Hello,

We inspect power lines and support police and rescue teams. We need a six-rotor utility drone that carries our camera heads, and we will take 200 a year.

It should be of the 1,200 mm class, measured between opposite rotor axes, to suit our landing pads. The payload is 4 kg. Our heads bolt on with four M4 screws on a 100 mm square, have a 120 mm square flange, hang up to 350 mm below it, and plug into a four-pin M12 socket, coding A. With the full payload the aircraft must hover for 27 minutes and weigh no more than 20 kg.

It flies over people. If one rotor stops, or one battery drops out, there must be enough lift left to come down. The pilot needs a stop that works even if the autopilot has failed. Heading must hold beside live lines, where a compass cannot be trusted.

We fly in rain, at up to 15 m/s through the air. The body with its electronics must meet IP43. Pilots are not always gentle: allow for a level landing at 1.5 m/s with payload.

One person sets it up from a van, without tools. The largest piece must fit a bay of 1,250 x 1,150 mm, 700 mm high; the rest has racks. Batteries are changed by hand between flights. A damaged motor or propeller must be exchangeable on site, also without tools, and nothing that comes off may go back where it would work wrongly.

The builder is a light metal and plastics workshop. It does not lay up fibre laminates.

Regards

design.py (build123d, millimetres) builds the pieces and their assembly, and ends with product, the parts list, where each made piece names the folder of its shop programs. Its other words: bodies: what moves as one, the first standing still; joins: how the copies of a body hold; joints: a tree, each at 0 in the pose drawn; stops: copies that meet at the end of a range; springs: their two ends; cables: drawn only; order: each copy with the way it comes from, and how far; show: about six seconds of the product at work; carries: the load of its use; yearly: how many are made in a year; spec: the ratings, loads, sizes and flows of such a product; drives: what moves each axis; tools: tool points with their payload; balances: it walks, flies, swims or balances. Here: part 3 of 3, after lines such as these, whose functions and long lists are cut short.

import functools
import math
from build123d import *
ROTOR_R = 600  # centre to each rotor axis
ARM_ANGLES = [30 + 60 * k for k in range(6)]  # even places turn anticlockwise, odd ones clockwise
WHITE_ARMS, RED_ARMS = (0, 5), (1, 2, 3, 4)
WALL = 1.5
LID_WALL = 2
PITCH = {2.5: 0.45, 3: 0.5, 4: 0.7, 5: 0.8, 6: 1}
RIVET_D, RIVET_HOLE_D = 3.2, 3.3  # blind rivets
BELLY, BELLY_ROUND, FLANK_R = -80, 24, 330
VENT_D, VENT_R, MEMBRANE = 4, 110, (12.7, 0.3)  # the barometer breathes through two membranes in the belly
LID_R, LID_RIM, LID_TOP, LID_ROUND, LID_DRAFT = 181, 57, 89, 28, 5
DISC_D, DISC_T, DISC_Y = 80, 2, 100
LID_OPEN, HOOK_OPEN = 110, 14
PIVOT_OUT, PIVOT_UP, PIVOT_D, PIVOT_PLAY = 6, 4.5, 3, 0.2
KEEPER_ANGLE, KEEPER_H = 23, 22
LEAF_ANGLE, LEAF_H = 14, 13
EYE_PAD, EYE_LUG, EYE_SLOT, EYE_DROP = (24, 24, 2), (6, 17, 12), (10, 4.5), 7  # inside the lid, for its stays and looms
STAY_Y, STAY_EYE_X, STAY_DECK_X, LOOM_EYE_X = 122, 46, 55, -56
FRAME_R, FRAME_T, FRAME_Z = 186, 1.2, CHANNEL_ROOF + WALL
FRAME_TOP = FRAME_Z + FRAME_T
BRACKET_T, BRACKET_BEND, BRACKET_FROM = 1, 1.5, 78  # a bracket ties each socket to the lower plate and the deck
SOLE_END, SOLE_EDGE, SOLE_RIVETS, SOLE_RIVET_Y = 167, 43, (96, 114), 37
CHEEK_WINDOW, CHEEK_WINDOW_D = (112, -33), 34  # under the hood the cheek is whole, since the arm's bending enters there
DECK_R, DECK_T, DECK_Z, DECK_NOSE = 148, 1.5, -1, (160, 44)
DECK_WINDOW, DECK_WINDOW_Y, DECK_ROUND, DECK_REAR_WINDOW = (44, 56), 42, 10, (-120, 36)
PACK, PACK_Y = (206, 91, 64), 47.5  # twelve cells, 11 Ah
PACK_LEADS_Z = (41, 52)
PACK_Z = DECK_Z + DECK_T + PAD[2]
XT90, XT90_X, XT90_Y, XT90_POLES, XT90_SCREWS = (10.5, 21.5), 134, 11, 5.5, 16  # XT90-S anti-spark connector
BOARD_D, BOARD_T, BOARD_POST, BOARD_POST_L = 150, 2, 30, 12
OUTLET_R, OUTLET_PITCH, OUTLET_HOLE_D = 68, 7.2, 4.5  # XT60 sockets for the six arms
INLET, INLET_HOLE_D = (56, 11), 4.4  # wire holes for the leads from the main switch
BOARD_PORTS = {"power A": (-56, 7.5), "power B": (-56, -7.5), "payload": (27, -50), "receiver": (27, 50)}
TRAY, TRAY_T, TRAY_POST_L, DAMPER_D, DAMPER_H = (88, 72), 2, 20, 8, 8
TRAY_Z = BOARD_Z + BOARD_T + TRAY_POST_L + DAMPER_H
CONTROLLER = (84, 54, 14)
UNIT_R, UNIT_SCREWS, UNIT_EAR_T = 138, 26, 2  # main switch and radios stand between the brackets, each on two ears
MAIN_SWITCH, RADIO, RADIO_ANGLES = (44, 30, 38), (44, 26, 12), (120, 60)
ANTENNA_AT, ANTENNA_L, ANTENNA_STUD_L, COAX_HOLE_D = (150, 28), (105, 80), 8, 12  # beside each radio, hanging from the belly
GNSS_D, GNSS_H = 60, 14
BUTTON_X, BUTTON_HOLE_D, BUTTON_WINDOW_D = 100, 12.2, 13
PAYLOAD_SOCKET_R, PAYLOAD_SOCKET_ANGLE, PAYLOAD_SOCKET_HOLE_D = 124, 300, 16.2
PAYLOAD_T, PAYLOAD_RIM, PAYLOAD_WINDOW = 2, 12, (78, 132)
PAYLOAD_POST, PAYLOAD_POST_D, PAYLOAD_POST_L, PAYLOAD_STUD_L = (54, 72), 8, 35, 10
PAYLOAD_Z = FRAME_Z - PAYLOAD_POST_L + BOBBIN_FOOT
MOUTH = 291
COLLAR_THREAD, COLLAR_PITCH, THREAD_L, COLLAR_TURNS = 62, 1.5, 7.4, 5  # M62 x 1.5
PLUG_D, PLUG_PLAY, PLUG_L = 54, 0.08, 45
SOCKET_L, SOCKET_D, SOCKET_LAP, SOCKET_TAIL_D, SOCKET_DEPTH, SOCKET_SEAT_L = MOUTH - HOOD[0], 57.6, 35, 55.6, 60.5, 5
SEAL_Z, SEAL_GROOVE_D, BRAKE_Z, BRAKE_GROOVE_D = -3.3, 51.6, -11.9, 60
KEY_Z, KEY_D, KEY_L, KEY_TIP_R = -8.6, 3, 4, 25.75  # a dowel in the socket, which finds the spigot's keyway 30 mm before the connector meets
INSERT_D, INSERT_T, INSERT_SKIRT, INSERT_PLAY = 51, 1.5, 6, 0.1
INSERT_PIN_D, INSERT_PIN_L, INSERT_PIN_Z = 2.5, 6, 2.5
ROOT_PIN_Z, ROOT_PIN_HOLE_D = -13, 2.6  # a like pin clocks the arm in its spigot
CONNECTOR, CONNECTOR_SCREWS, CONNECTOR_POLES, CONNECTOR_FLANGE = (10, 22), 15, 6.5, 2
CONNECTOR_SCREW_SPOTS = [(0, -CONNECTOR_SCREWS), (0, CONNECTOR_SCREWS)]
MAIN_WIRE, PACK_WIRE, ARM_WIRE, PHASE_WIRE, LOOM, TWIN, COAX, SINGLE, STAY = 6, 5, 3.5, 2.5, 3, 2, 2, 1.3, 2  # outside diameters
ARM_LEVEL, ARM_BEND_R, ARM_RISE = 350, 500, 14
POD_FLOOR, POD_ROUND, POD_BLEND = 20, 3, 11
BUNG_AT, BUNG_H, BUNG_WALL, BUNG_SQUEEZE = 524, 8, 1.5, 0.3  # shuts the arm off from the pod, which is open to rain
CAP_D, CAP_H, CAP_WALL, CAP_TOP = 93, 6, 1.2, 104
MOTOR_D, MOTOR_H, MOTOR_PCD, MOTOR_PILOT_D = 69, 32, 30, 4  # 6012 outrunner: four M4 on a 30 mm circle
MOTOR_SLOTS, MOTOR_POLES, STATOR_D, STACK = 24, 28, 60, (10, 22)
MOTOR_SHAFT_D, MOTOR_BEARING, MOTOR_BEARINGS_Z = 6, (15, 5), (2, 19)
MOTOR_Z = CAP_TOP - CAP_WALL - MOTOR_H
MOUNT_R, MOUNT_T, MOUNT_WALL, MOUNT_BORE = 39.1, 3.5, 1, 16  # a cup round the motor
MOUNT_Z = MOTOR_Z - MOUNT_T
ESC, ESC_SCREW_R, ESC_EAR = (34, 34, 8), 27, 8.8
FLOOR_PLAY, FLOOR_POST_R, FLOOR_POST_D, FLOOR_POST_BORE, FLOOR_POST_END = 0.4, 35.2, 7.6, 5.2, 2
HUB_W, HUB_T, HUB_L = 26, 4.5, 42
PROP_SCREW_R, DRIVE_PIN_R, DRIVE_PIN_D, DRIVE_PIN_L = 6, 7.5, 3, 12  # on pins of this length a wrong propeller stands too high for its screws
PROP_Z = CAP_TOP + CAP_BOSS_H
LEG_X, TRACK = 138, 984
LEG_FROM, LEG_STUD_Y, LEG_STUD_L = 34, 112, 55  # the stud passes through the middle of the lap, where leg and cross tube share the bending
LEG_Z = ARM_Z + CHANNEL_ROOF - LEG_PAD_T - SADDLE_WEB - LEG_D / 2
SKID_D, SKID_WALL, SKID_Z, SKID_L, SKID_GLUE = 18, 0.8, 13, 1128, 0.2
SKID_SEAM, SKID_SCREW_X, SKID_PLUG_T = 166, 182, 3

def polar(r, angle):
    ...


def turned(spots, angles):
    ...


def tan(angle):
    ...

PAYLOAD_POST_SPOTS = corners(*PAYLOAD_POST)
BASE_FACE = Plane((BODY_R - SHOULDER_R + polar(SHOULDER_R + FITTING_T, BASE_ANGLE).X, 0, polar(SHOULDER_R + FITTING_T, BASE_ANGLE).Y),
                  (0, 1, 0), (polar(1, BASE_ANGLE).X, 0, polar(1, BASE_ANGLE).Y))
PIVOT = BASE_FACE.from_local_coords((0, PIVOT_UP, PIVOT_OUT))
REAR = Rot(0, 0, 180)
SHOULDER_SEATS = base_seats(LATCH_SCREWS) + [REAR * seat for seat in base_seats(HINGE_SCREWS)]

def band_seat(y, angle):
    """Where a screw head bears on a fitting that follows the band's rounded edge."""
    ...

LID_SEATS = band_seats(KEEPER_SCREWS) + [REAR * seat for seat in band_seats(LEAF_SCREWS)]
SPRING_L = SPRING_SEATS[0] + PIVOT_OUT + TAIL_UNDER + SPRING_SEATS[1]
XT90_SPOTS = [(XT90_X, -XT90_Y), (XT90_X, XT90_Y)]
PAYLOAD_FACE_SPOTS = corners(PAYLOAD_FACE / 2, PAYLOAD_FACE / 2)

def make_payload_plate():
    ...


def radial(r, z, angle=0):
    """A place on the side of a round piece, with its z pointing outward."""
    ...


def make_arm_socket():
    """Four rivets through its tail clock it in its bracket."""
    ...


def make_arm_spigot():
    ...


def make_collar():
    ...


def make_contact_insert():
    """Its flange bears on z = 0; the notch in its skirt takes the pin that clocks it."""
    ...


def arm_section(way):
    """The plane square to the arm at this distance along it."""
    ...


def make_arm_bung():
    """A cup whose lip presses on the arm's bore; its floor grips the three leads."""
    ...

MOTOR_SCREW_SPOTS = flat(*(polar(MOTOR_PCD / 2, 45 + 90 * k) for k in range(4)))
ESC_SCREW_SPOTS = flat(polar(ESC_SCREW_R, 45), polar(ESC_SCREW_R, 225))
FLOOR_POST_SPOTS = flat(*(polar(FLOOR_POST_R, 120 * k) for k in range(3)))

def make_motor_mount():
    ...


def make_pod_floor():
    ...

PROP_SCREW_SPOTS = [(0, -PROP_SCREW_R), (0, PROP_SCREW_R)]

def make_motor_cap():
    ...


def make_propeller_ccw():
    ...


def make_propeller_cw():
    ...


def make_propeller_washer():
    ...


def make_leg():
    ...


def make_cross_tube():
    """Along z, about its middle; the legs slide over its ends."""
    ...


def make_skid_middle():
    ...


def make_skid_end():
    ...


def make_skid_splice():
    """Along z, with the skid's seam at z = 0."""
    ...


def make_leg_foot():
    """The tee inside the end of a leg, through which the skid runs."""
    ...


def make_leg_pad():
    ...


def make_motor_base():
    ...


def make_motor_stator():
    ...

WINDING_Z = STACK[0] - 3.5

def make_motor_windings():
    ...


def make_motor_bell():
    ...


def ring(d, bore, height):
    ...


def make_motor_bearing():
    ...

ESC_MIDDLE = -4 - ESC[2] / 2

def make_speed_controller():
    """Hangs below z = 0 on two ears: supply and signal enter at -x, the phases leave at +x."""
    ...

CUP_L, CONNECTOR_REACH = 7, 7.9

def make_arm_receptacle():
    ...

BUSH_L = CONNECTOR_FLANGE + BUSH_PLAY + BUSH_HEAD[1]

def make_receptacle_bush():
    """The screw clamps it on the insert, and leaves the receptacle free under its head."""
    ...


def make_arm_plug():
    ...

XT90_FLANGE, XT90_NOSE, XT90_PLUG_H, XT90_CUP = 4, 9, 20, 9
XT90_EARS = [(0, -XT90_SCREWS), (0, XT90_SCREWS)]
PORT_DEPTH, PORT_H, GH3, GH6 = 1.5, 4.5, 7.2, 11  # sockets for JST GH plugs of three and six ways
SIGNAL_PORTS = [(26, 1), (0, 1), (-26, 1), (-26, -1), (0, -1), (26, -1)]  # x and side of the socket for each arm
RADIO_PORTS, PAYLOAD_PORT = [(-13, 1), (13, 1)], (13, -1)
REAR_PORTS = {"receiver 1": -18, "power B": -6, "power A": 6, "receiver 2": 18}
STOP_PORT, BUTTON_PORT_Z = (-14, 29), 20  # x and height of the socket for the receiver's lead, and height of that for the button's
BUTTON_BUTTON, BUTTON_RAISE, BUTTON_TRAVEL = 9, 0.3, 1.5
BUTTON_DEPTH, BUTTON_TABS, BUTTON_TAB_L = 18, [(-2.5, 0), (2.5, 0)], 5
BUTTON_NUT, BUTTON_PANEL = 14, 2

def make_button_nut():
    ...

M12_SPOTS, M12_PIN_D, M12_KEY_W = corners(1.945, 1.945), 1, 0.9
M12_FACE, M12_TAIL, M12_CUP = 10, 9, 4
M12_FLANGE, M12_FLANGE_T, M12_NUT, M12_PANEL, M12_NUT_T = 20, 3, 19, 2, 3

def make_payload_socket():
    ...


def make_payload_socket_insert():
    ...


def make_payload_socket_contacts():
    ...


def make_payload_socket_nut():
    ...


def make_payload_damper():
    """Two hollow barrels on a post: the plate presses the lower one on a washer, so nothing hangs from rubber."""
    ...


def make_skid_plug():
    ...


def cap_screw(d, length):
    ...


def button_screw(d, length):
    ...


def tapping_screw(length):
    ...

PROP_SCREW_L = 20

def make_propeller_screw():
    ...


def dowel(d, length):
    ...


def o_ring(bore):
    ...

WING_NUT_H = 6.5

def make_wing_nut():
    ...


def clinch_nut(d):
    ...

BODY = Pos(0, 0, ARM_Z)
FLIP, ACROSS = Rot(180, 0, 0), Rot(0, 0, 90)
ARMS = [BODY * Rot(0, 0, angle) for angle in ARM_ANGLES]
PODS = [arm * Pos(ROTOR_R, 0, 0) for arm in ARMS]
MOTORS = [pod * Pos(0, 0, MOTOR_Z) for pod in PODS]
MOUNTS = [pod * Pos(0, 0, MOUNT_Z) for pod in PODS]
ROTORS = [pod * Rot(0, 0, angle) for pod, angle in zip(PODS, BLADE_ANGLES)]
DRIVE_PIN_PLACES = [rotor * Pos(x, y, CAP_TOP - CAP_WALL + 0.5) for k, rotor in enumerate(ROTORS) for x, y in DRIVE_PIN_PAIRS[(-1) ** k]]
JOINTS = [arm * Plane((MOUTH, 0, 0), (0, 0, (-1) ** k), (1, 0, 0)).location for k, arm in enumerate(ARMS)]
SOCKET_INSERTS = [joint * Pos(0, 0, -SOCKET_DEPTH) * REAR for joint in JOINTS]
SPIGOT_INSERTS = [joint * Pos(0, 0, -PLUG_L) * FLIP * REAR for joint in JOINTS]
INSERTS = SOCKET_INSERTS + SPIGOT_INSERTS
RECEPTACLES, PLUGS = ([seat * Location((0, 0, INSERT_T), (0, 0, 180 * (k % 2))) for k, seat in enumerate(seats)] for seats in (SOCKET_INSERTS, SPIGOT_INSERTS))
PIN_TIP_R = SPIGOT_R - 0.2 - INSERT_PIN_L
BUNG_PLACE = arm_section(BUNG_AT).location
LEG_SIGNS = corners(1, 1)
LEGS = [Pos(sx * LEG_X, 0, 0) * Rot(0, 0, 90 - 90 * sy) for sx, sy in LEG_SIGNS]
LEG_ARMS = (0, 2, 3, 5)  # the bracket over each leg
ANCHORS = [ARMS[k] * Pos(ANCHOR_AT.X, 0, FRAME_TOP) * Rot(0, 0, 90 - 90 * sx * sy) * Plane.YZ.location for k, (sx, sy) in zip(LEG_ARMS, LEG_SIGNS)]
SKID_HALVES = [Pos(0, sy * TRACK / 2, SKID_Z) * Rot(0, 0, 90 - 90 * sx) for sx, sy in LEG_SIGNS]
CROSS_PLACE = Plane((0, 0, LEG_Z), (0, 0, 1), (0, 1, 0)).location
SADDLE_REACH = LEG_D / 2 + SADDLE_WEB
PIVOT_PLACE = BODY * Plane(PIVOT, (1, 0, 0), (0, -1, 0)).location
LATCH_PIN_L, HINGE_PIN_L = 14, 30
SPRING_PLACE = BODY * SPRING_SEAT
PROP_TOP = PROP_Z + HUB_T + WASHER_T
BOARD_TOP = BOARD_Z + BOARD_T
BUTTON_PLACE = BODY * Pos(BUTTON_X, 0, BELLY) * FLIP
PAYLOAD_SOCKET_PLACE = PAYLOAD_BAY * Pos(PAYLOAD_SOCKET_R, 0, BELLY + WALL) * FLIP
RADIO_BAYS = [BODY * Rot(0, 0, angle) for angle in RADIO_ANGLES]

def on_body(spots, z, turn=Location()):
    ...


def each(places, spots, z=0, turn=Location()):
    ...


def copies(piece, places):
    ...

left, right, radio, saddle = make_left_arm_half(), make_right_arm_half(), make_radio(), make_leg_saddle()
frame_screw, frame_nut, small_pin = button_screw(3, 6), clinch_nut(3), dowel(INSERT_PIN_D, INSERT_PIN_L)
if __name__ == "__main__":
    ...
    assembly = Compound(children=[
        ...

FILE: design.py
        BUTTON_PLACE * Pos(0, 0, BUTTON_PANEL - WALL) * make_button_nut(),  # Power button nut-1
        PAYLOAD_SOCKET_PLACE * make_payload_socket(),  # Payload socket-1
        PAYLOAD_SOCKET_PLACE * make_payload_socket_insert(),  # Payload socket insert-1
        PAYLOAD_SOCKET_PLACE * make_payload_socket_contacts(),  # Payload socket contacts-1
        PAYLOAD_SOCKET_PLACE * Pos(0, 0, WALL - M12_PANEL) * make_payload_socket_nut(),  # Payload socket nut-1
        *copies(ring(PAYLOAD_POST_D, 4, PAYLOAD_POST_L), on_body(PAYLOAD_POST_SPOTS, FRAME_Z - PAYLOAD_POST_L)),  # Payload post
        *copies(make_payload_damper(), on_body(PAYLOAD_POST_SPOTS, FRAME_Z - PAYLOAD_POST_L)),  # Payload damper
        BODY * Pos(0, 0, PAYLOAD_Z) * make_payload_plate(),  # Payload plate-1
        *copies(clinch_nut(4), on_body(PAYLOAD_FACE_SPOTS, PAYLOAD_Z + PAYLOAD_T)),  # Payload nut
        *copies(ring(12, 4.3, 1), on_body(PAYLOAD_POST_SPOTS, FRAME_Z - PAYLOAD_POST_L, FLIP)),  # Payload washer
        *copies(button_screw(4, 10), on_body(PAYLOAD_POST_SPOTS, FRAME_Z - PAYLOAD_POST_L - 1, FLIP)),  # Payload screw
        *copies(make_arm_socket(), JOINTS),  # Arm socket
        *copies(make_arm_spigot(), JOINTS),  # Arm spigot
        *copies(make_collar(), JOINTS),  # Collar
        *copies(o_ring(51), [joint * Pos(0, 0, SEAL_Z) for joint in JOINTS]),  # Plug seal
        *copies(o_ring(60), [joint * Pos(0, 0, BRAKE_Z) for joint in JOINTS]),  # Collar ring
        *copies(dowel(KEY_D, KEY_L), [joint * radial(KEY_TIP_R, KEY_Z) for joint in JOINTS]),  # Key pin
        *copies(small_pin, [joint * radial(PIN_TIP_R, ROOT_PIN_Z, 90) for joint in JOINTS]),  # Root pin
        *copies(make_contact_insert(), INSERTS),  # Contact insert
        *copies(small_pin, [seat * radial(PIN_TIP_R, -INSERT_PIN_Z) for seat in INSERTS]),  # Insert pin
        *copies(make_arm_receptacle(), RECEPTACLES),  # Arm receptacle
        *copies(make_arm_plug(), PLUGS),  # Arm plug
        *copies(make_receptacle_bush(), each(SOCKET_INSERTS, CONNECTOR_SCREW_SPOTS, INSERT_T)),  # Receptacle bush
        *copies(tapping_screw(6.5), each(SOCKET_INSERTS, CONNECTOR_SCREW_SPOTS, INSERT_T + BUSH_L)),  # Connector screw
        *copies(tapping_screw(6.5), each(SPIGOT_INSERTS, CONNECTOR_SCREW_SPOTS, INSERT_T + CONNECTOR_FLANGE)),  # Connector screw
        *copies(left, [ARMS[k] for k in WHITE_ARMS]),  # White arm left half
        *copies(right, [ARMS[k] for k in WHITE_ARMS]),  # White arm right half
        *copies(left, [ARMS[k] for k in RED_ARMS]),  # Red arm left half
        *copies(right, [ARMS[k] for k in RED_ARMS]),  # Red arm right half
        *copies(make_arm_bung(), [arm * BUNG_PLACE for arm in ARMS]),  # Arm bung
        *copies(make_motor_mount(), MOUNTS),  # Motor mount
        *copies(make_motor_base(), MOTORS),  # Motor base
        *copies(make_motor_stator(), MOTORS),  # Motor stator
        *copies(make_motor_windings(), MOTORS),  # Motor windings
        *copies(make_motor_bearing(), [motor * Pos(0, 0, z) for motor in MOTORS for z in MOTOR_BEARINGS_Z]),  # Motor bearing
        *copies(make_motor_bell(), [rotor * Pos(0, 0, MOTOR_Z) for rotor in ROTORS]),  # Motor bell
        *copies(button_screw(4, 8), each(MOUNTS, MOTOR_SCREW_SPOTS, 0, FLIP)),  # Motor screw
        *copies(make_speed_controller(), MOUNTS),  # Speed controller
        *copies(cap_screw(3, 12), each(MOUNTS, ESC_SCREW_SPOTS, -ESC_EAR, FLIP)),  # Controller screw
        *copies(make_pod_floor(), [pod * Pos(0, 0, POD_FLOOR) for pod in PODS]),  # Pod floor
        *copies(cap_screw(2.5, 6), each(MOUNTS, FLOOR_POST_SPOTS, -FLOOR_POST_END, FLIP)),  # Floor screw
        *copies(make_motor_cap(), [rotor * Pos(0, 0, CAP_TOP) for rotor in ROTORS]),  # Motor cap
        *copies(dowel(DRIVE_PIN_D, DRIVE_PIN_L), DRIVE_PIN_PLACES),  # Drive pin

        *copies(make_propeller_ccw(), [rotor * Pos(0, 0, PROP_Z) for rotor in ROTORS[0::2]]),  # Propeller CCW
        *copies(make_propeller_cw(), [rotor * Pos(0, 0, PROP_Z) for rotor in ROTORS[1::2]]),  # Propeller CW
        *copies(make_propeller_washer(), [rotor * Pos(0, 0, PROP_Z + HUB_T) for rotor in ROTORS]),  # Propeller washer
        *copies(make_propeller_screw(), each(ROTORS, PROP_SCREW_SPOTS, PROP_TOP - 0.04)),  # Propeller screw
        *copies(make_leg(), LEGS),  # Leg
        *copies(make_cross_tube(), [Pos(x, 0, 0) * CROSS_PLACE for x in (LEG_X, -LEG_X)]),  # Cross tube
        *copies(make_leg_pad(), [leg * Pos(0, LEG_STUD_Y, LEG_Z + SADDLE_REACH) for leg in LEGS]),  # Leg pad
        *copies(saddle, [leg * Pos(0, LEG_STUD_Y, LEG_Z + SADDLE_REACH) * FLIP for leg in LEGS]),  # Leg saddle
        *copies(saddle, [leg * Pos(0, LEG_STUD_Y, LEG_Z - SADDLE_REACH) for leg in LEGS]),  # Leg saddle
        *copies(make_wing_nut(), [leg * Pos(0, LEG_STUD_Y, LEG_Z - SADDLE_REACH) * FLIP for leg in LEGS]),  # Wing nut
        *copies(make_leg_foot(), [leg * Pos(0, TRACK / 2, 0) for leg in LEGS]),  # Leg foot
        *copies(make_skid_middle(), [Pos(-SKID_SEAM, y, SKID_Z) for y in (TRACK / 2, -TRACK / 2)]),  # Skid middle
        *copies(make_skid_splice(), [half * Plane((SKID_SEAM, 0, 0), (0, 0, 1), (1, 0, 0)).location for half in SKID_HALVES]),  # Skid splice
        *copies(make_skid_end(), [half * Pos(SKID_SEAM, 0, 0) for half in SKID_HALVES]),  # Skid end
        *copies(button_screw(2.5, 4), [half * Pos(SKID_SCREW_X, 0, SKID_D / 2) for half in SKID_HALVES]),  # Skid screw
        *copies(make_skid_plug(), [half * radial(SKID_L / 2 - SKID_PLUG_T, 0) for half in SKID_HALVES]),  # Skid plug
    ])


# ================================================================ product
def point(place, *spot):
    return [round(v, 3) for v in (place * Pos(*spot)).position]


def way(place, *direction):
    return [round(v, 5) for v in ((place * Pos(*direction)).position - place.position).normalized()]


def named(piece, *numbers):
    return [f"{piece}-{n}" for n in numbers]


def run(piece, first, last):
    return named(piece, *range(first, last + 1))


def of_arm(piece, k, count=1):
    return run(piece, count * k + 1, count * (k + 1))


def arm_halves(k):
    colour, places = ("White", WHITE_ARMS) if k in WHITE_ARMS else ("Red", RED_ARMS)
    return [f"{colour} arm {side} half-{places.index(k) + 1}" for side in ("left", "right")]


def propeller_name(k):
    return f"Propeller {'CW' if k % 2 else 'CCW'}-{k // 2 + 1}"


def made(name, material, finish, **more):
    return {name: {"folder": name.lower().replace(" ", "_"), "material": material, "finish": finish, **more}}


def bought(name, sold_as, material=None, finish=None, grams=None, **more):
    given = {"bought": sold_as, "material": material, "finish": finish, "grams": grams, **more}
    return {name: {key: value for key, value in given.items() if value is not None}}


def thread(d, z0, z1, male=False, spot=(0, 0), pitch=None):
    return {"male": male, "d": d, "pitch": pitch or PITCH[d], "from": [*spot, z0], "to": [*spot, z1]}


ALUMINIUM, STRONG_ALUMINIUM, SHEET_METAL = "aluminium 6061-T6", "aluminium 7075-T6", "aluminium 5052-H32"
LAMINATE, NYLON, RUBBER = "phenolic laminate", "PA6-GF30", "rubber EPDM"
RED, WHITE, BLACK, BLACK_PLASTIC = "#e02424 paint", "white paint", "black anodised", "black plastic"
MOTOR_NAME = "brushless outrunner motor 6012, 130 KV, 44.4 V, 1100 W, 25 A, weatherproof, with potted windings"
BUTTON_NAME = "panel push button 12 mm, momentary, flush, 2 A"
OUTLET_NAME = "circular connector M12 A, 4 pins, panel, rear mount, 250 V, 4 A"
PIECES = {name: entry for piece in [
    made("Lower shell", "PC", RED), made("Upper shell", "PC", RED), made("Lid", "PC", RED), made("Seam strip", "PC", "grey plastic"),
    made("Lid gasket", "foam", "#7a1616 rubber"), made("Lid disc", "ABS", "white plastic"), made("Battery pad", "foam", "black rubber"),
    *[made(name, "PA12", BLACK_PLASTIC) for name in
      ("Latch base", "Latch backing", "Keeper", "Keeper backing", "Hinge base", "Hinge backing", "Hinge leaf", "Leaf backing", "Lid eye", "Lid guide")],
    made("Controller tray", LAMINATE, "#2b2b2b plastic"), made("Latch spring", "stainless steel 304", "stainless steel"),
    *[made(name, ALUMINIUM, BLACK) for name in ("Latch hook", "Arm spigot", "Motor mount", "Leg", "Leg saddle", "Skid middle", "Skid splice", "Skid end")],
    made("Cross tube", STRONG_ALUMINIUM, BLACK), made("Leg pad", RUBBER, "black rubber"), made("Arm bung", RUBBER, "black rubber"),
    made("Arm socket", ALUMINIUM, BLACK, threads=[thread(COLLAR_THREAD, 0, -THREAD_L, True, pitch=COLLAR_PITCH)]),
    made("Collar", ALUMINIUM, "#3a3a3a anodised", threads=[thread(COLLAR_THREAD, 0, -THREAD_L, pitch=COLLAR_PITCH)]),
    *[made(f"{colour} arm {side} half", SHEET_METAL, paint, folder=f"{side}_arm_half")
      for colour, paint in (("White", WHITE), ("Red", RED)) for side in ("left", "right")],
    *[made(name, NYLON, BLACK_PLASTIC) for name in ("Contact insert", "Pod floor", "Leg foot")],
    made("Motor cap", ALUMINIUM, RED), made("Propeller washer", ALUMINIUM, "plain aluminium"),
    *[made(name, SHEET_METAL, "plain aluminium") for name in ("Lower plate", "Arm bracket")], made("Leg anchor", ALUMINIUM, "plain aluminium"),
    made("Battery deck", SHEET_METAL, BLACK), made("Payload plate", SHEET_METAL, BLACK), made("Power board", "FR4", "green"),
    *[bought(f"Propeller {hand}", f"carbon propeller 22 x 8 inch, {hand}, balanced, two M3 at 12 mm, two pin holes drilled to order", "carbon laminate", "#4c4c4c plastic", 48)
      for hand in ("CCW", "CW")],
    bought("Motor base", MOTOR_NAME, "aluminium", BLACK, 38, threads=[thread(4, 0, 6, spot=spot) for spot in MOTOR_SCREW_SPOTS]),
    bought("Motor stator", MOTOR_NAME, "electrical steel", "grey steel", 70),
    bought("Motor windings", MOTOR_NAME, "copper", "copper", 45),
    bought("Motor bearing", MOTOR_NAME, "bearing steel", "steel", 3.5),
    bought("Motor bell", MOTOR_NAME, "aluminium and steel", BLACK, 90, threads=[thread(3, MOTOR_H, MOTOR_H - 7.5, spot=spot) for spot in PROP_SCREW_SPOTS]),
    bought("Speed controller", "brushless speed controller 40 A, 6S to 14S, 100 V stage, potted, with heat sink", "aluminium", BLACK, 30),
    bought("Arm receptacle", "floating panel receptacle, 2 x 30 A + 2 signal poles, gold plated", "nylon and brass", "yellow plastic", 6),
    bought("Arm plug", "panel plug, 2 x 30 A + 2 signal poles, gold plated, sealed", "nylon and brass", "yellow plastic", 5),
    bought("Receptacle bush", "float bush for a panel receptacle, bore 2.4", "nickel brass", "nickel", 0.2),
    bought("Battery", "lithium polymer battery pack 12S, 44.4 V, 11 Ah, 25 C, with protection board and thermistor", "lithium polymer", "#30343a plastic", 2500),
    bought("Battery plug", "anti-spark plug XT90-S, 90 A, 120 A peak", "nylon and brass", "yellow plastic", 8),
    bought("Battery socket", "panel socket XT90E with M3 nuts in its ears, 90 A, 120 A peak", "nylon and brass", "yellow plastic", 10,
           threads=[thread(3, 0, -XT90_FLANGE, spot=spot) for spot in XT90_EARS]),
    bought("Battery strap", "hook-and-loop battery strap 20 x 400", "fabric", "black fabric", 7, flexible=True),
    bought("Main switch", "solid-state main switch 150 A, 100 V, soft start, two inputs with a 100 A fuse each, button and stop input", "aluminium", BLACK, 80),
    bought("Flight controller", "flight controller module 5 V 2.5 W, with gyroscopes and barometer", "ABS", "#25282c plastic", 45),
    bought("Telemetry radio", "telemetry radio module 915 MHz, 5 V 1 W", "ABS", "#25282c plastic", 22),
    bought("Control receiver", "radio control receiver module 2.4 GHz, 5 V 0.5 W, with a switched output", "ABS", "#25282c plastic", 16),
    *[bought(name, f"whip antenna {band}, sealed M6 stud with coax tail", "TPU and brass", BLACK_PLASTIC, grams, threads=[thread(6, 0, ANTENNA_STUD_L, True)])
      for name, band, grams in (("Telemetry antenna", "915 MHz", 14), ("Control antenna", "2.4 GHz", 11))],
    bought("Satellite receiver", "GNSS receiver module for moving-base heading, with compass, 5 V 0.5 W", "ABS", "#25282c plastic", 32),
    bought("Power button body", BUTTON_NAME, "stainless steel 304", "stainless steel", 5, threads=[thread(12, 0, -12, True, pitch=0.75)]),
    bought("Power button", BUTTON_NAME, "stainless steel 304", "stainless steel", 0.8),
    bought("Power button nut", BUTTON_NAME, "nickel brass", "nickel", 1.1, threads=[thread(12, -2, -5, pitch=0.75)]),
    bought("Payload socket", OUTLET_NAME, "brass, nickel plated", "nickel", 17.1, threads=[thread(16, 0, 10, True, pitch=1.5), thread(12, 1, 10, pitch=1)]),
    bought("Payload socket insert", OUTLET_NAME, "pa66", BLACK_PLASTIC, 2.0),
    bought("Payload socket contacts", OUTLET_NAME, "brass, gold plated", "gold", 0.77),
    bought("Payload socket nut", OUTLET_NAME, "brass, nickel plated", "nickel", 2.8, threads=[thread(16, 2, 5, pitch=1.5)]),
    bought("Tray damper", "anti-vibration standoff 8 x 8, M3 stud and tapped hole", "rubber", "black rubber", 1.2,
           threads=[thread(3, 0, -5, True), thread(3, DAMPER_H, DAMPER_H - 5)]),
    bought("Payload damper", "hollow silicone damping bobbin 20 x 21.5, bore 8, for a 2 mm plate, 8 N/mm", "silicone", "black rubber", 3.2),
    bought("Vent membrane", f"self-adhesive vent patch dia. {MEMBRANE[0]}, membrane on a polyester backing", "PET", "white plastic", 0.1),
    bought("Skid plug", "ribbed tube end plug for tube dia. 18 x 0.8", "rubber", "black rubber", 1.6),
    bought("Payload post", f"aluminium round spacer M4 x {PAYLOAD_POST_L}, threaded, outside {PAYLOAD_POST_D}", "aluminium", "plain aluminium", 3.7,
           threads=[thread(4, 0, PAYLOAD_POST_L)]),
    bought("Tray post", "male-female hexagon standoff M3 x 20 + 6, 5.5 across flats, aluminium", "aluminium", "plain aluminium", 1.4,
           threads=[thread(3, 0, -6, True), thread(3, TRAY_POST_L, TRAY_POST_L - 8)]),
    bought("Payload washer", "large or penny washer ISO7093 M4, 12 x 1", "stainless steel 304", "stainless steel", 0.8),
    bought("Plug seal", "ORING 51x1.5"), bought("Collar ring", "ORING 60x1.5"), bought("Payload nut", "CLINCH M4"),
    bought("Drive pin", f"ISO2338 {DRIVE_PIN_D}x{DRIVE_PIN_L}", finish="blackened steel"),
    bought("Skid screw", "ISO7380 M2.5x4", finish="blackened steel"),
    bought("Wing nut", "self-locking wing nut M5, span 25, nylon insert", "mild steel", "blackened steel", 4, threads=[thread(5, 0, WING_NUT_H)]),
    *[bought(name, f"closed-end blind rivet {RIVET_D} x {size}, dome, aluminium", "aluminium", "plain aluminium", 0.34, set=True)
      for name, size in (("Sole rivet", "8.5, grip 2 to 3.5"), ("Anchor rivet", "8.5, grip 2 to 3.5"), ("Socket rivet", "6.5, grip 0.5 to 2"))],
    bought("Frame nut", "CLINCH M3"), bought("Board post", f"STANDOFF M3x{BOARD_POST_L}"), bought("Payload stud", f"STUD M4x{PAYLOAD_STUD_L}"),
    bought("Leg stud", f"ROD M5x{LEG_STUD_L}", finish="black zinc steel"),  # class 10.9, zinc flake; set in its anchor with a permanent threadlocker
    bought("Fitting screw", "TAPPING 2.2x9.5", finish="blackened steel"),
    *[bought(name, sold_as, finish="stainless steel") for name, sold_as in {
        **dict.fromkeys(("Insert pin", "Root pin"), f"ISO2338 {INSERT_PIN_D}x{INSERT_PIN_L}"), "Key pin": f"ISO2338 {KEY_D}x{KEY_L}",
        "Latch pin": f"ISO2338 {PIVOT_D}x{LATCH_PIN_L}", "Hinge pin": f"ISO2338 {PIVOT_D}x{HINGE_PIN_L}", "Antenna nut": "ISO4035 M6",
        **dict.fromkeys(("Deck screw", "Unit screw", "Tray screw"), "ISO7380 M3x6"), "Connector screw": "TAPPING 2.2x6.5", "Payload screw": "ISO7380 M4x10",
        "Motor screw": "ISO7380 M4x8", "Controller screw": "ISO4762 M3x12", "Floor screw": "ISO4762 M2.5x6",
        "Propeller screw": f"ISO10642 M3x{PROP_SCREW_L}"}.items()],
] for name, entry in piece.items()}

SIX = range(6)
UP, DOWN = [0, 0, 1], [0, 0, -1]
BODIES = {
    "frame": ["Lower shell-1"],  # with the arms, though each pulls out of its socket once its collar is off
    "lid": ["Lid-1", "Keeper-1", "Keeper backing-1", "Hinge leaf-1", "Leaf backing-1", "Hinge pin-1", *run("Lid disc", 1, 2),
            *run("Satellite receiver", 1, 2), *run("Lid eye", 1, 4), *run("Lid guide", 1, 2), *run("Fitting screw", 9, 16)],
    "hook": ["Latch hook-1", "Latch pin-1"],
    "button": ["Power button-1"],
    **{f"collar {k + 1}": of_arm("Collar", k) for k in SIX},
    **{f"rotor {k + 1}": [propeller_name(k), *of_arm("Motor bell", k), *of_arm("Motor cap", k), *of_arm("Propeller washer", k),
                          *of_arm("Drive pin", k, 2), *of_arm("Propeller screw", k, 2)] for k in SIX},
}

# Glue is toughened epoxy, and elastic polyurethane between metal and shell. Welds are laser seams with filler, dressed flush.
# Screws in tapped metal are set with a threadlocker that spares polycarbonate; the collars are greased.
JOINS = [["Lower plate-1", "Lower shell-1", "glue"], ["Upper shell-1", "Lower shell-1", "glue"],
         *[[f"{name} backing-1", "Upper shell-1", "glue"] for name in ("Latch", "Hinge")],  # their glue also seals the screw holes
         *[[f"{name} backing-1", "Lid-1", "glue"] for name in ("Keeper", "Leaf")],
         ["Latch pin-1", "Latch hook-1", "press"], ["Hinge pin-1", "Hinge leaf-1", "press"],
         ["Payload socket insert-1", "Payload socket-1", "glue"],  # it comes fixed in its shell
         ["Lid gasket-1", "Upper shell-1", "glue"], ["Flight controller-1", "Controller tray-1", "glue"]]  # by tape, so that they peel off
for n in (1, 2):
    JOINS += [[f"Lid disc-{n}", "Lid-1", "glue"], [f"Lid guide-{n}", "Lid-1", "glue"],
              [f"Satellite receiver-{n}", "Lid-1", "glue"], [f"Vent membrane-{n}", "Lower shell-1", "glue"],  # by tape, and they peel off
              [f"Battery plug-{n}", f"Battery socket-{n}", "press"]]  # its sprung contacts hold it, and a hand pulls it
for n, (sx, sy) in enumerate(LEG_SIGNS, 1):
    middle, pack = f"Skid middle-{1 if sy > 0 else 2}", f"Battery-{2 if sy > 0 else 1}"
    JOINS += [[f"Lid eye-{n}", "Lid-1", "glue"], [f"Leg pad-{n}", f"Leg saddle-{n}", "glue"],
              [f"Leg foot-{n}", f"Leg-{n}", "glue"], [middle, f"Leg foot-{n}", "glue"], [f"Skid splice-{n}", middle, "glue"],
              [f"Battery pad-{n}", "Battery deck-1", "glue"],  # by tape
              [f"Battery strap-{n}", pack, "tie"], [f"Battery strap-{n}", "Battery deck-1", "tie"],  # drawn tight and closed by hook and loop
              [f"Leg anchor-{n}", f"Arm bracket-{LEG_ARMS[n - 1] + 1}", "glue"], [f"Leg anchor-{n}", "Lower plate-1", "glue"],  # and riveted while wet
              # Nuts, payload studs and board posts are clinched: the sheet flows into a groove of the shank
              [f"Payload nut-{n}", "Payload plate-1", "press"],
              *[[f"{name}-{n}", "Lower plate-1", "press"] for name in ("Payload stud", "Board post")],
              [f"Skid plug-{n}", f"Skid end-{n}", "press"]]  # its ribs are drawn as they lie, squeezed in the tube
for k in SIX:
    n, halves = k + 1, arm_halves(k)
    JOINS += [*[[piece, half, "glue"] for piece in (f"Seam strip-{n}", f"Arm socket-{n}") for half in ("Lower shell-1", "Upper shell-1")],
              [f"Arm bracket-{n}", "Lower plate-1", "glue"], [f"Arm bracket-{n}", f"Arm socket-{n}", "glue"],  # and riveted while the glue is wet
              *[[nut, f"Arm bracket-{n}", "press"] for nut in of_arm("Frame nut", k, 4)], [f"Frame nut-{n + 24}", "Lower plate-1", "press"],
              *[[f"{pin}-{n}", f"Arm socket-{n}", "press"] for pin in ("Insert pin", "Key pin")],
              *[[pin, f"Arm spigot-{n}", "press"] for pin in (f"Insert pin-{n + 6}", f"Root pin-{n}")],
              [f"Contact insert-{n}", f"Arm socket-{n}", "glue"], [f"Contact insert-{n + 6}", f"Arm spigot-{n}", "glue"],
              [f"Arm plug-{n}", f"Contact insert-{n + 6}", "glue"],  # the potting that covers its solder cups and fills the cut-out
              [*halves, "weld"], *[[f"Motor mount-{n}", half, "weld"] for half in halves],
              *[[f"{piece}-{n}", half, "glue"] for piece in ("Arm spigot", "Arm bung") for half in halves],
              *[[pin, f"Motor cap-{n}", "press"] for pin in of_arm("Drive pin", k, 2)],
              [f"Motor cap-{n}", f"Motor bell-{n}", "glue"]]  # so that no cap goes back on a motor of the other direction

AXES = [
    *[{"name": f"rotor {k + 1}", "type": "hinge", "on": "frame", "moves": f"rotor {k + 1}", "at": point(MOTORS[k], 0, 0, 0),
       "axis": DOWN if k % 2 else UP} for k in SIX],
    *[{"name": f"collar {k + 1}", "type": "screw", "on": "frame", "moves": f"collar {k + 1}", "at": point(JOINTS[k], 0, 0, 0),
       "axis": way(JOINTS[k], 0, 0, 1), "pitch": COLLAR_PITCH, "range": [0, 360 * COLLAR_TURNS], "comes_out": True,
       "holds_by": [f"Collar-{k + 1}", f"Collar ring-{k + 1}"]} for k in SIX],
    {"name": "latch", "type": "hinge", "on": "frame", "moves": "hook", "at": point(PIVOT_PLACE, 0, 0, 0), "axis": [0, 1, 0], "range": [0, HOOK_OPEN],
     "holds_by": ["Latch hook-1", "Keeper-1"]},
    {"name": "lid", "type": "hinge", "on": "frame", "moves": "lid", "at": point(REAR * PIVOT_PLACE, 0, 0, 0), "axis": [0, -1, 0],
     "range": [0, LID_OPEN], "after": {"latch": HOOK_OPEN}, "holds_by": "hand"},
    {"name": "power", "type": "slide", "on": "frame", "moves": "button", "at": point(BUTTON_PLACE, 0, 0, 0), "axis": UP, "range": [0, BUTTON_TRAVEL],
     "holds_by": ["Power button-1", "Power button body-1"]},  # it keeps no setting: a spring inside the switch returns it
]


def put(names, direction=None, travel=0, **more):
    names = [names] if isinstance(names, str) else names
    return {"put": names, **({"from": direction, "travel": travel} if direction else {}), **more}


def outward(place):
    return way(place, 0, 0, 1)


def fitting_steps(plate, backing, first, seats, face, opening):
    return [put(backing, path=[[40 * v for v in way(face, 0, 0, -1)], [60 * v for v in opening]]), put(plate, outward(face), 20),
            *[put(f"Fitting screw-{first + i}", outward(seat), 12) for i, seat in enumerate(seats)]]


def insert_steps(n, *connector):
    """Pin, insert and connector go into socket n, or into spigot n - 6."""
    seat = INSERTS[n - 1]
    return [put(f"Insert pin-{n}", way(seat, 1, 0, 0), 12),
            *[put(names, outward(seat), 75) for names in (f"Contact insert-{n}", *connector, run("Connector screw", 2 * n - 1, 2 * n))]]


def socket_groups(k):
    n, joint, rivets = k + 1, JOINTS[k], of_arm("Socket rivet", k, 4)
    return [{"group": f"socket {n}", "steps": [
                put(f"Arm socket-{n}"), *insert_steps(n, f"Arm receptacle-{n}", of_arm("Receptacle bush", k, 2)),
                put(f"Key pin-{n}", way(joint, 1, 0, 0), 10), put(f"Collar ring-{n}", outward(joint), 20)]},
            {"group": f"bracket {n}", "steps": [
                put(f"Arm bracket-{n}"), put(of_arm("Frame nut", k, 4), DOWN, 8), put(f"@socket {n}", outward(joint), 45),
                put(rivets[:2], way(joint, 0, 1, 0), 10), put(rivets[2:], way(joint, 0, -1, 0), 10)]}]


def anchor_steps(n):
    """The anchor slides in under the socket; its stud, screwed in through the plate, holds it in place for the rivets."""
    rivets, anchor = of_arm("Anchor rivet", n - 1, 4), ANCHORS[n - 1]
    return [put(f"Leg anchor-{n}", outward(JOINTS[LEG_ARMS[n - 1]]), 25), put(f"Leg stud-{n}", DOWN, 15),
            put(rivets[:2], way(anchor, 1, 0, 0), 10), put(rivets[2:], way(anchor, -1, 0, 0), 10)]


def arm_groups(k):
    n, inward, (left_half, right_half) = k + 1, way(JOINTS[k], 0, 0, -1), arm_halves(k)
    motor = [name for piece in ("Motor base", "Motor stator", "Motor windings", "Motor bell") for name in of_arm(piece, k)] + of_arm("Motor bearing", k, 2)
    return [{"group": f"monocoque {n}", "steps": [put(left_half), put(right_half, way(ARMS[k], 0, -1, 0), 20), put(f"Motor mount-{n}", UP, 40)]},
            {"group": f"arm {n}", "steps": [
                put(f"@monocoque {n}"), put(f"Arm bung-{n}", path=[[60 * v for v in outward(ARMS[k] * BUNG_PLACE)], [0, 0, -70]]),
                put(f"Collar-{n}", inward, 50), put(f"Arm spigot-{n}", inward, 55),
                put(f"Root pin-{n}", way(JOINTS[k], 0, 1, 0), 10, aside={f"Collar-{n}": [-20 * v for v in inward]}),
                *insert_steps(n + 6, f"Arm plug-{n}"), put(f"Plug seal-{n}", inward, 60),
                put(motor, UP, 40), put(of_arm("Motor screw", k, 4), DOWN, 75),
                put(f"Speed controller-{n}", DOWN, 70), put(of_arm("Controller screw", k, 2), DOWN, 70),
                put(f"Pod floor-{n}", DOWN, 65), put(of_arm("Floor screw", k, 3), DOWN, 70)]}]


def rotor_steps(k):
    n = k + 1
    return [{"group": f"cap {n}", "steps": [put(f"Motor cap-{n}"), put(of_arm("Drive pin", k, 2), UP, 12)]}, put(f"@cap {n}", UP, 20),
            put(propeller_name(k), UP, 20), put(f"Propeller washer-{n}", UP, 12), put(of_arm("Propeller screw", k, 2), UP, 25)]


def skid_group(side):
    steps = []
    for n in (2 * side - 1, 2 * side):
        steps.append({"group": f"leg {n}", "steps": [put(f"Leg-{n}"), put(f"Leg foot-{n}", DOWN, 35)]})
    fitted = [put(f"Skid middle-{side}")]
    for n in (2 * side - 1, 2 * side):
        out = [LEG_SIGNS[n - 1][0], 0, 0]
        fitted += [put(f"@leg {n}", out, 50), put(f"Skid splice-{n}", out, 40), put(f"Skid end-{n}", out, 40),
                   put(f"Skid screw-{n}", UP, 10), put(f"Skid plug-{n}", out, 15)]
    return steps + [{"group": f"skid {side}", "steps": fitted}]


ORDER = [
    *[group for k in SIX for group in socket_groups(k)],
    {"group": "inner frame", "steps": [
        put("Lower plate-1"), put(run("Frame nut", 25, 30) + run("Board post", 1, 4), DOWN, 15), put(run("Payload stud", 1, 4), UP, 50),
        *[put(f"@bracket {k + 1}", UP, 15) for k in SIX], put(run("Sole rivet", 1, 24), DOWN, 10),
        *[step for n in range(1, 5) for step in anchor_steps(n)], put(run("Payload post", 1, 4), DOWN, 15)]},
    put("Lower shell-1"), put(run("Vent membrane", 1, 2), UP, 10),
    put(["Power button body-1", "Power button-1"], DOWN, 30), put("Power button nut-1", UP, 30),
    put(["Payload socket-1", "Payload socket insert-1", "Payload socket contacts-1"], UP, 20), put("Payload socket nut-1", DOWN, 15),
    put(["Telemetry antenna-1", "Control antenna-1"], DOWN, 15), put(run("Antenna nut", 1, 2), UP, 15),
    put("@inner frame", UP, 120), put(["Main switch-1", "Telemetry radio-1", "Control receiver-1"], UP, 100), put(run("Unit screw", 1, 6), UP, 100),
    put(run("Seam strip", 1, 6), UP, 15), put("Upper shell-1", UP, 50),
    *fitting_steps("Latch base-1", "Latch backing-1", 1, SHOULDER_SEATS[:4], BASE_FACE.location, UP),
    *fitting_steps("Hinge base-1", "Hinge backing-1", 5, SHOULDER_SEATS[4:], REAR * BASE_FACE.location, UP),
    put("Lid gasket-1", UP, 15),
    *skid_group(1), *skid_group(2),
    {"group": "landing gear", "steps": [put("@skid 1"), put(run("Cross tube", 1, 2), [0, -1, 0], 170), put("@skid 2", [0, -1, 0], 170),
                                        put(run("Leg saddle", 1, 4), UP, 10), put(run("Leg pad", 1, 4), UP, 10)]},
    put("@landing gear", DOWN, 50), put(run("Leg saddle", 5, 8), DOWN, 20), put(run("Wing nut", 1, 4), DOWN, 20),
    {"group": "payload mount", "steps": [put("Payload plate-1"), put(run("Payload nut", 1, 4), UP, 8), put(run("Payload damper", 1, 4), UP, 15)]},
    put("@payload mount", DOWN, 25), put(run("Payload washer", 1, 4), DOWN, 8), put(run("Payload screw", 1, 4), DOWN, 15),
    put("Power board-1", UP, 130), put(run("Tray post", 1, 4), UP, 130), put(run("Tray damper", 1, 4), UP, 110),
    put("Controller tray-1", UP, 100), put(run("Tray screw", 1, 4), UP, 100), put("Flight controller-1", UP, 100),
    {"group": "deck", "steps": [put("Battery deck-1"), put(run("Battery socket", 1, 2), DOWN, 15), put(run("Deck screw", 25, 28), UP, 15),
                                put(run("Battery pad", 1, 4), UP, 10)]},
    put("@deck", UP, 80), put(run("Deck screw", 1, 24), UP, 80),
    *[step for k in SIX for step in (*arm_groups(k), put(f"@arm {k + 1}", outward(JOINTS[k]), 70), *rotor_steps(k))],
    put(run("Battery", 1, 2), UP, 70), put(run("Battery strap", 1, 4), in_place="threaded"), put(run("Battery plug", 1, 2), UP, 70),
    {"group": "lid", "steps": [put("Lid-1"), put(run("Lid disc", 1, 2), UP, 10),
                               put(run("Satellite receiver", 1, 2) + run("Lid eye", 1, 4) + run("Lid guide", 1, 2), DOWN, 40),
                               *fitting_steps("Keeper-1", "Keeper backing-1", 9, LID_SEATS[:4], band_seat(0, KEEPER_ANGLE), DOWN),
                               *fitting_steps("Hinge leaf-1", "Leaf backing-1", 13, LID_SEATS[4:], REAR * band_seat(0, LEAF_ANGLE), DOWN)]},
    put("@lid", UP, 30), put("Hinge pin-1", [0, 1, 0], 50),
    put("Latch spring-1", outward(SPRING_PLACE), 15), put("Latch hook-1", way(Location(), 1, 0, tan(30)), 20), put("Latch pin-1", [0, 1, 0], 30),
]


def lead(d, finish, place, path, on_lid=0):
    """A lead along straight runs, bent to 3.4 diameters at each corner; its first corners may ride on the lid."""
    path = [Vector(corner) for corner in path]
    ways = [(b - a).normalized() for a, b in zip(path, path[1:])]
    stations = [(0, path[0], ways[0])]
    for i, (into, out) in enumerate(zip(ways, ways[1:]), 1):
        reach = 3.4 * d * tan(into.get_angle(out) / 2)
        stations += [(i, path[i] - into * reach, into), (i, path[i] + out * reach, out)] if reach > d else [(i, path[i], into + out)]
    stations.append((len(ways), path[-1], ways[-1]))
    return {"d": d, "finish": finish, "through": [["lid" if i < on_lid else "frame", point(place, *at), way(place, *heading)] for i, at, heading in stations]}


PLUS, MINUS, SIGNAL = "red rubber", "black rubber", "grey plastic"
EYE_Z = LID_TOP - LID_WALL - EYE_DROP
PORT_Z = TRAY_Z + TRAY_T + CONTROLLER[2] / 2
PORT_X, PORT_Y = CONTROLLER[0] / 2 - PORT_DEPTH, CONTROLLER[1] / 2 - PORT_DEPTH
SOCKET_CUP_R, PLUG_CUP_R = MOUTH - SOCKET_DEPTH + INSERT_T - CUP_L, MOUTH - PLUG_L - INSERT_T + CUP_L


def pack_leads():
    """Plus and minus run side by side all the way, so that their fields cancel."""
    cup, plug, switch = DECK_Z - XT90_CUP, DECK_Z + XT90_PLUG_H, FRAME_TOP + MAIN_SWITCH[2]
    leads = []
    for x, y in XT90_SPOTS:
        for s, high, finish in zip((-1, 1), PACK_LEADS_Z, (PLUS, MINUS)):
            pole = x + s * XT90_POLES
            leads += [lead(PACK_WIRE, finish, BODY, [(PACK[0] / 2, y, PACK_Z + high), (pole, y, PACK_Z + high), (pole, y, plug)]),
                      lead(PACK_WIRE, finish, BODY, [(pole, y, cup), (pole, y, switch)])]
    level = switch - MAIN_WIRE / 2 - 1.5
    return leads + [lead(MAIN_WIRE, finish, BODY, [(UNIT_R - MAIN_SWITCH[0] / 2, s * (MAIN_WIRE / 2 + 1), level), (INLET[0], s * INLET[1], level),
                                                   (INLET[0], s * INLET[1], BOARD_TOP)]) for s, finish in ((1, PLUS), (-1, MINUS))]


def arm_leads(k):
    def to_socket(y):
        return [(DECK_R, y, PORT_Z), (SOCKET_CUP_R - 25, y, 0), (SOCKET_CUP_R, y, 0)]

    def through_arm(y):
        ways = (ARM_LEVEL, 410, 470, BUNG_AT - BUNG_H, BUNG_AT + BUNG_H, BUNG_AT + 3 * BUNG_H)
        inlet, middle = Vector(ROTOR_R - ESC[0] / 2, y, MOUNT_Z + ESC_MIDDLE), [arm_section(w).origin + (0, y, 0) for w in ways]
        return [(PLUG_CUP_R, y, 0), *middle, inlet - (10, 0, 0), inlet]

    x, side = SIGNAL_PORTS[k]
    port = [Vector(x, side * y, PORT_Z).rotate(Axis.Z, -ARM_ANGLES[k]) for y in (PORT_Y, PORT_Y + 16)]
    leads = [lead(TWIN, SIGNAL, ARMS[k], port + [(OUTLET_R + 36, 0, PORT_Z)] + to_socket(0)), lead(TWIN, SIGNAL, ARMS[k], through_arm(0))]
    for s, finish in ((1, PLUS), (-1, MINUS)):
        rise = [(OUTLET_R, s * OUTLET_PITCH / 2, z) for z in (BOARD_TOP, DECK_Z - 9)]
        leads += [lead(ARM_WIRE, finish, ARMS[k], rise + to_socket(s * CONNECTOR_POLES)), lead(ARM_WIRE, finish, ARMS[k], through_arm(s * CONNECTOR_POLES))]
    ring_r = STATOR_D / 2 - 4
    return leads + [lead(PHASE_WIRE, MINUS, MOUNTS[k], [(ESC[0] / 2, y, ESC_MIDDLE), (ring_r, y, ESC_MIDDLE), (ring_r, y, MOUNT_T + WINDING_Z)]) for y in (-4, 0, 4)]


def signal_leads():
    leads = []
    for name in ("power A", "power B"):
        x, y = BOARD_PORTS[name]
        leads.append(lead(LOOM, SIGNAL, BODY, [(x, y, BOARD_TOP), (x, y, PORT_Z), (-PORT_X, REAR_PORTS[name], PORT_Z)]))
    for (x, _), s in zip(BUTTON_TABS, (1, -1)):
        tab, level = BUTTON_X + x, FRAME_TOP + BUTTON_PORT_Z + s
        leads.append(lead(SINGLE, SIGNAL, BODY, [(tab, 0, BELLY + BUTTON_DEPTH + BUTTON_TAB_L), (tab, 0, level), (UNIT_R - MAIN_SWITCH[0] / 2 + PORT_DEPTH, 0, level)]))
    top, middle = FRAME_TOP + RADIO[2] - PORT_DEPTH, FRAME_TOP + RADIO[2] / 2
    for angle, bay, (x, side) in zip(RADIO_ANGLES, RADIO_BAYS, RADIO_PORTS):
        socket = polar(UNIT_R - RADIO[0] / 4, angle)
        leads += [lead(LOOM, SIGNAL, BODY, [socket + (0, 0, top), socket + (0, 0, PORT_Z), (x, side * (PORT_Y + 25), PORT_Z), (x, side * PORT_Y, PORT_Z)]),
                  lead(COAX, MINUS, bay, [(ANTENNA_AT[0], RADIO[1] / 2 - PORT_DEPTH, middle), (*ANTENNA_AT, middle), (*ANTENNA_AT, BELLY + ANTENNA_STUD_L)])]
    socket, stop = polar(UNIT_R + RADIO[0] / 4, RADIO_ANGLES[1]), Vector(UNIT_R + STOP_PORT[0], MAIN_SWITCH[1] / 2 - PORT_DEPTH, FRAME_TOP + STOP_PORT[1])
    window = Vector(CHEEK_WINDOW[0], SOLE_EDGE, stop.Z).rotate(Axis.Z, ARM_ANGLES[0])
    leads.append(lead(TWIN, SIGNAL, BODY, [socket + (0, 0, top), socket + (0, 0, stop.Z), window, stop + (0, 14, 0), stop]))
    cup, pole, (x, y), low = BELLY + WALL + M12_TAIL + M12_CUP, M12_SPOTS[0][0], BOARD_PORTS["payload"], BOARD_TOP + 14
    for s, finish in ((1, PLUS), (-1, MINUS)):
        bus, supply = turned([(PAYLOAD_SOCKET_R + pole, s * pole), (PAYLOAD_SOCKET_R - pole, s * pole)], [PAYLOAD_SOCKET_ANGLE])
        leads += [lead(SINGLE, SIGNAL, BODY, [(PAYLOAD_PORT[0] + s, -PORT_Y, PORT_Z), (PAYLOAD_PORT[0] + s, -PORT_Y - 25, PORT_Z), (*bus, PORT_Z), (*bus, cup)]),
                  lead(SINGLE, finish, BODY, [(x + s * 1.25, y, BOARD_TOP), (x + s * 1.25, y, low), (*supply, low), (*supply, cup)])]
    # The control receiver's own supply enters its inner socket beside the data
    inlet, (x, y) = polar(UNIT_R - RADIO[0] / 4, RADIO_ANGLES[1]) + polar(GH6 / 2 - TWIN, RADIO_ANGLES[1] + 90), BOARD_PORTS["receiver"]
    leads.append(lead(TWIN, SIGNAL, BODY, [(x, y, BOARD_TOP), (x, y, low), inlet + (0, 0, low), inlet + (0, 0, top)]))
    high, rear, loop, drop = EYE_Z, -DECK_R, -PACK[0] / 2 - 10, DECK_REAR_WINDOW[0]
    for s, name in ((-1, "receiver 1"), (1, "receiver 2")):  # tied in an eye of the lid; a loop behind the packs lets the lid open
        leads.append(lead(LOOM, SIGNAL, BODY, [(PORT_DEPTH - GNSS_D / 2, s * DISC_Y, high), (-PACK[0] / 2 + 20, s * DISC_Y, high), (rear, s * 45, high - 5),
                                               (rear, s * 12, high - 12), (loop, s * 12, 48), (loop, s * 60, 25), (rear - 10, s * 40, 20), (drop, s * 6, 20),
                                               (drop, s * 6, PORT_Z), (-BRACKET_FROM, s * 6, PORT_Z), (-PORT_X - 20, REAR_PORTS[name], PORT_Z),
                                               (-PORT_X, REAR_PORTS[name], PORT_Z)], on_lid=3))
    return leads

def lid_stays():
    """Two cords, knotted in the lid's eyes and under the deck to come taut a degree before the hinge's stop. Shut, they lie in loops beside the packs."""
    hinge = Vector(-PIVOT.X, PIVOT.Z)
    taut = (hinge + (Vector(STAY_EYE_X, EYE_Z) - hinge).rotate(Axis.Z, LID_OPEN - 1) - (STAY_DECK_X, DECK_Z)).length
    bends, (low, middle, high) = 7 * 3.4 * STAY * (2 - math.pi / 2), (DECK_Z + up for up in (16, 36, 56))
    reach = (taut + bends - (EYE_Z - DECK_Z) - (STAY_EYE_X - STAY_DECK_X)) / 4
    path = [(STAY_EYE_X, EYE_Z), (STAY_EYE_X - 14, EYE_Z), (STAY_EYE_X - 14, high), (-reach, high), (-reach, middle), (reach, middle), (reach, low),
            (STAY_DECK_X, low), (STAY_DECK_X, DECK_Z)]
    return [lead(STAY, "black fabric", BODY, [(x, y, z) for x, z in path], on_lid=2) for y in (-STAY_Y, STAY_Y)]


SPIN = [f"rotor {k + 1}" for k in SIX]

product = {
    "name": "Hexacopter utility drone, 1200 mm wheelbase",
    "yearly": 200,
    "balances": True,
    "pieces": PIECES,
    "bodies": BODIES,
    "joins": JOINS,
    "joints": AXES,
    # The stays, which are among the cables, stop the lid and take a hand's force on it; the hinge's heel only backs them up
    "stops": [{"joint": "lid", "at": LID_OPEN, "between": ["Hinge leaf-1", "Hinge base-1"]},
              *[{"joint": "latch", "at": at, "between": ["Latch hook-1", "Latch base-1"]} for at in (0, HOOK_OPEN)]],
    "springs": [{"copy": "Latch spring-1", "from": ["frame", point(SPRING_PLACE, 0, 0, 0)], "to": ["hook", point(SPRING_PLACE, 0, 0, SPRING_L)]}],
    # Direct drive, 0.0735 N m an ampere: 14 A for good; 22 A at 4560 rpm give 58 N a rotor, twice the weight with payload.
    "drives": [{"joint": f"rotor {k + 1}", "by": [f"Motor stator-{k + 1}", f"Motor bell-{k + 1}"], "rated": 1.0, "peak": 1.6, "speed": 27400, "brake": False}
               for k in SIX],
    "tools": [{"on": "Payload plate-1", "at": point(BODY, 0, 0, PAYLOAD_Z), "payload_kg": 4}],
    "carries": [{"on": ["Payload plate-1"], "newtons": 40}],
    # 44.4 V, 42 A hovering with payload, 120 A peak: two protected packs in parallel, either of which flies the aircraft alone. Each goes by 10 AWG
    # through its anti-spark plug (the isolator) and a 100 A fuse into the main switch, and on by 8 AWG to the board.
    # The board's surge diode clamps at 87 V; capacitors, converters and the speed controllers' stages bear 100 V.
    # 5 V A and 5 V B, 1 A each: two step-down converters on the board with a fuse each, by a six-way loom each (A, B) to the flight controller.
    # 12 V, 1.5 A: a third converter, fused on both sides, by two leads to the payload socket; two more leads bring the controller's bus to it.
    # 5 V R, 0.5 A: a fourth converter with its own fuse, by a pair of leads to the control receiver alone, which so outlives the flight controller's supply.
    # Each motor, 22 A peak: three phase leads from its 40 A speed controller, which senses the rotor by the winding voltage and slows it,
    # and lets it coast while the supply is over 52 V.
    # Each speed controller, 20 A peak: a 30 A, 58 V blade fuse and an XT60 socket on the board, two 14 AWG leads, and a signal pair from the flight controller,
    # through the arm's plug.
    # Pack voltage and current: divider and shunt on the board, to the controller's analogue inputs by loom A.
    # Two satellite receivers, telemetry radio, control receiver: one loom each to the flight controller, with 5 V and data, but data alone for the control receiver; a coax to each radio's antenna.
    # Heading comes from the base line between the satellite receivers; their compasses only back it up.
    # Stop: the pilot's stop switch works the control receiver's own output, whose pair of leads opens the main switch.
    # That cuts all six drives, whatever the flight controller does.
    # Power button: two leads to the main switch, which it latches on or off. The motors are armed by radio, from outside the rotors' reach.
    # Leads are drawn up to their sockets without their plugs: XT60, JST GH, and bullets at speed controller and motor
    "cables": pack_leads() + [cable for k in SIX for cable in arm_leads(k)] + signal_leads() + lid_stays(),
    "order": ORDER,
    "show": [{"move": {"latch": HOOK_OPEN}, "seconds": 0.4}, {"move": {"lid": LID_OPEN}, "seconds": 0.9}, {"move": {"lid": 0}, "seconds": 0.9},
             {"move": {"latch": 0}, "seconds": 0.4}, {"move": {"power": BUTTON_TRAVEL}, "seconds": 0.15}, {"move": {"power": 0}, "seconds": 0.15},
             {"move": dict.fromkeys(SPIN, 250), "seconds": 0.8}, {"move": dict.fromkeys(SPIN, 2300), "seconds": 3, "steady": True}],
    # IP43 holds for the body and the arms' plugs; each pod is a drained wet room round a weatherproof motor and a potted speed controller.
    "spec": {"grams": 12400, "volts": 44.4, "watts": 1870, "run_hours": 0.45, "ip": 43,
             "loads": [{"on": "Motor mount-1", "newtons": 58, "way": UP, "at": point(MOUNTS[0], 0, 0, 0)}]},
}
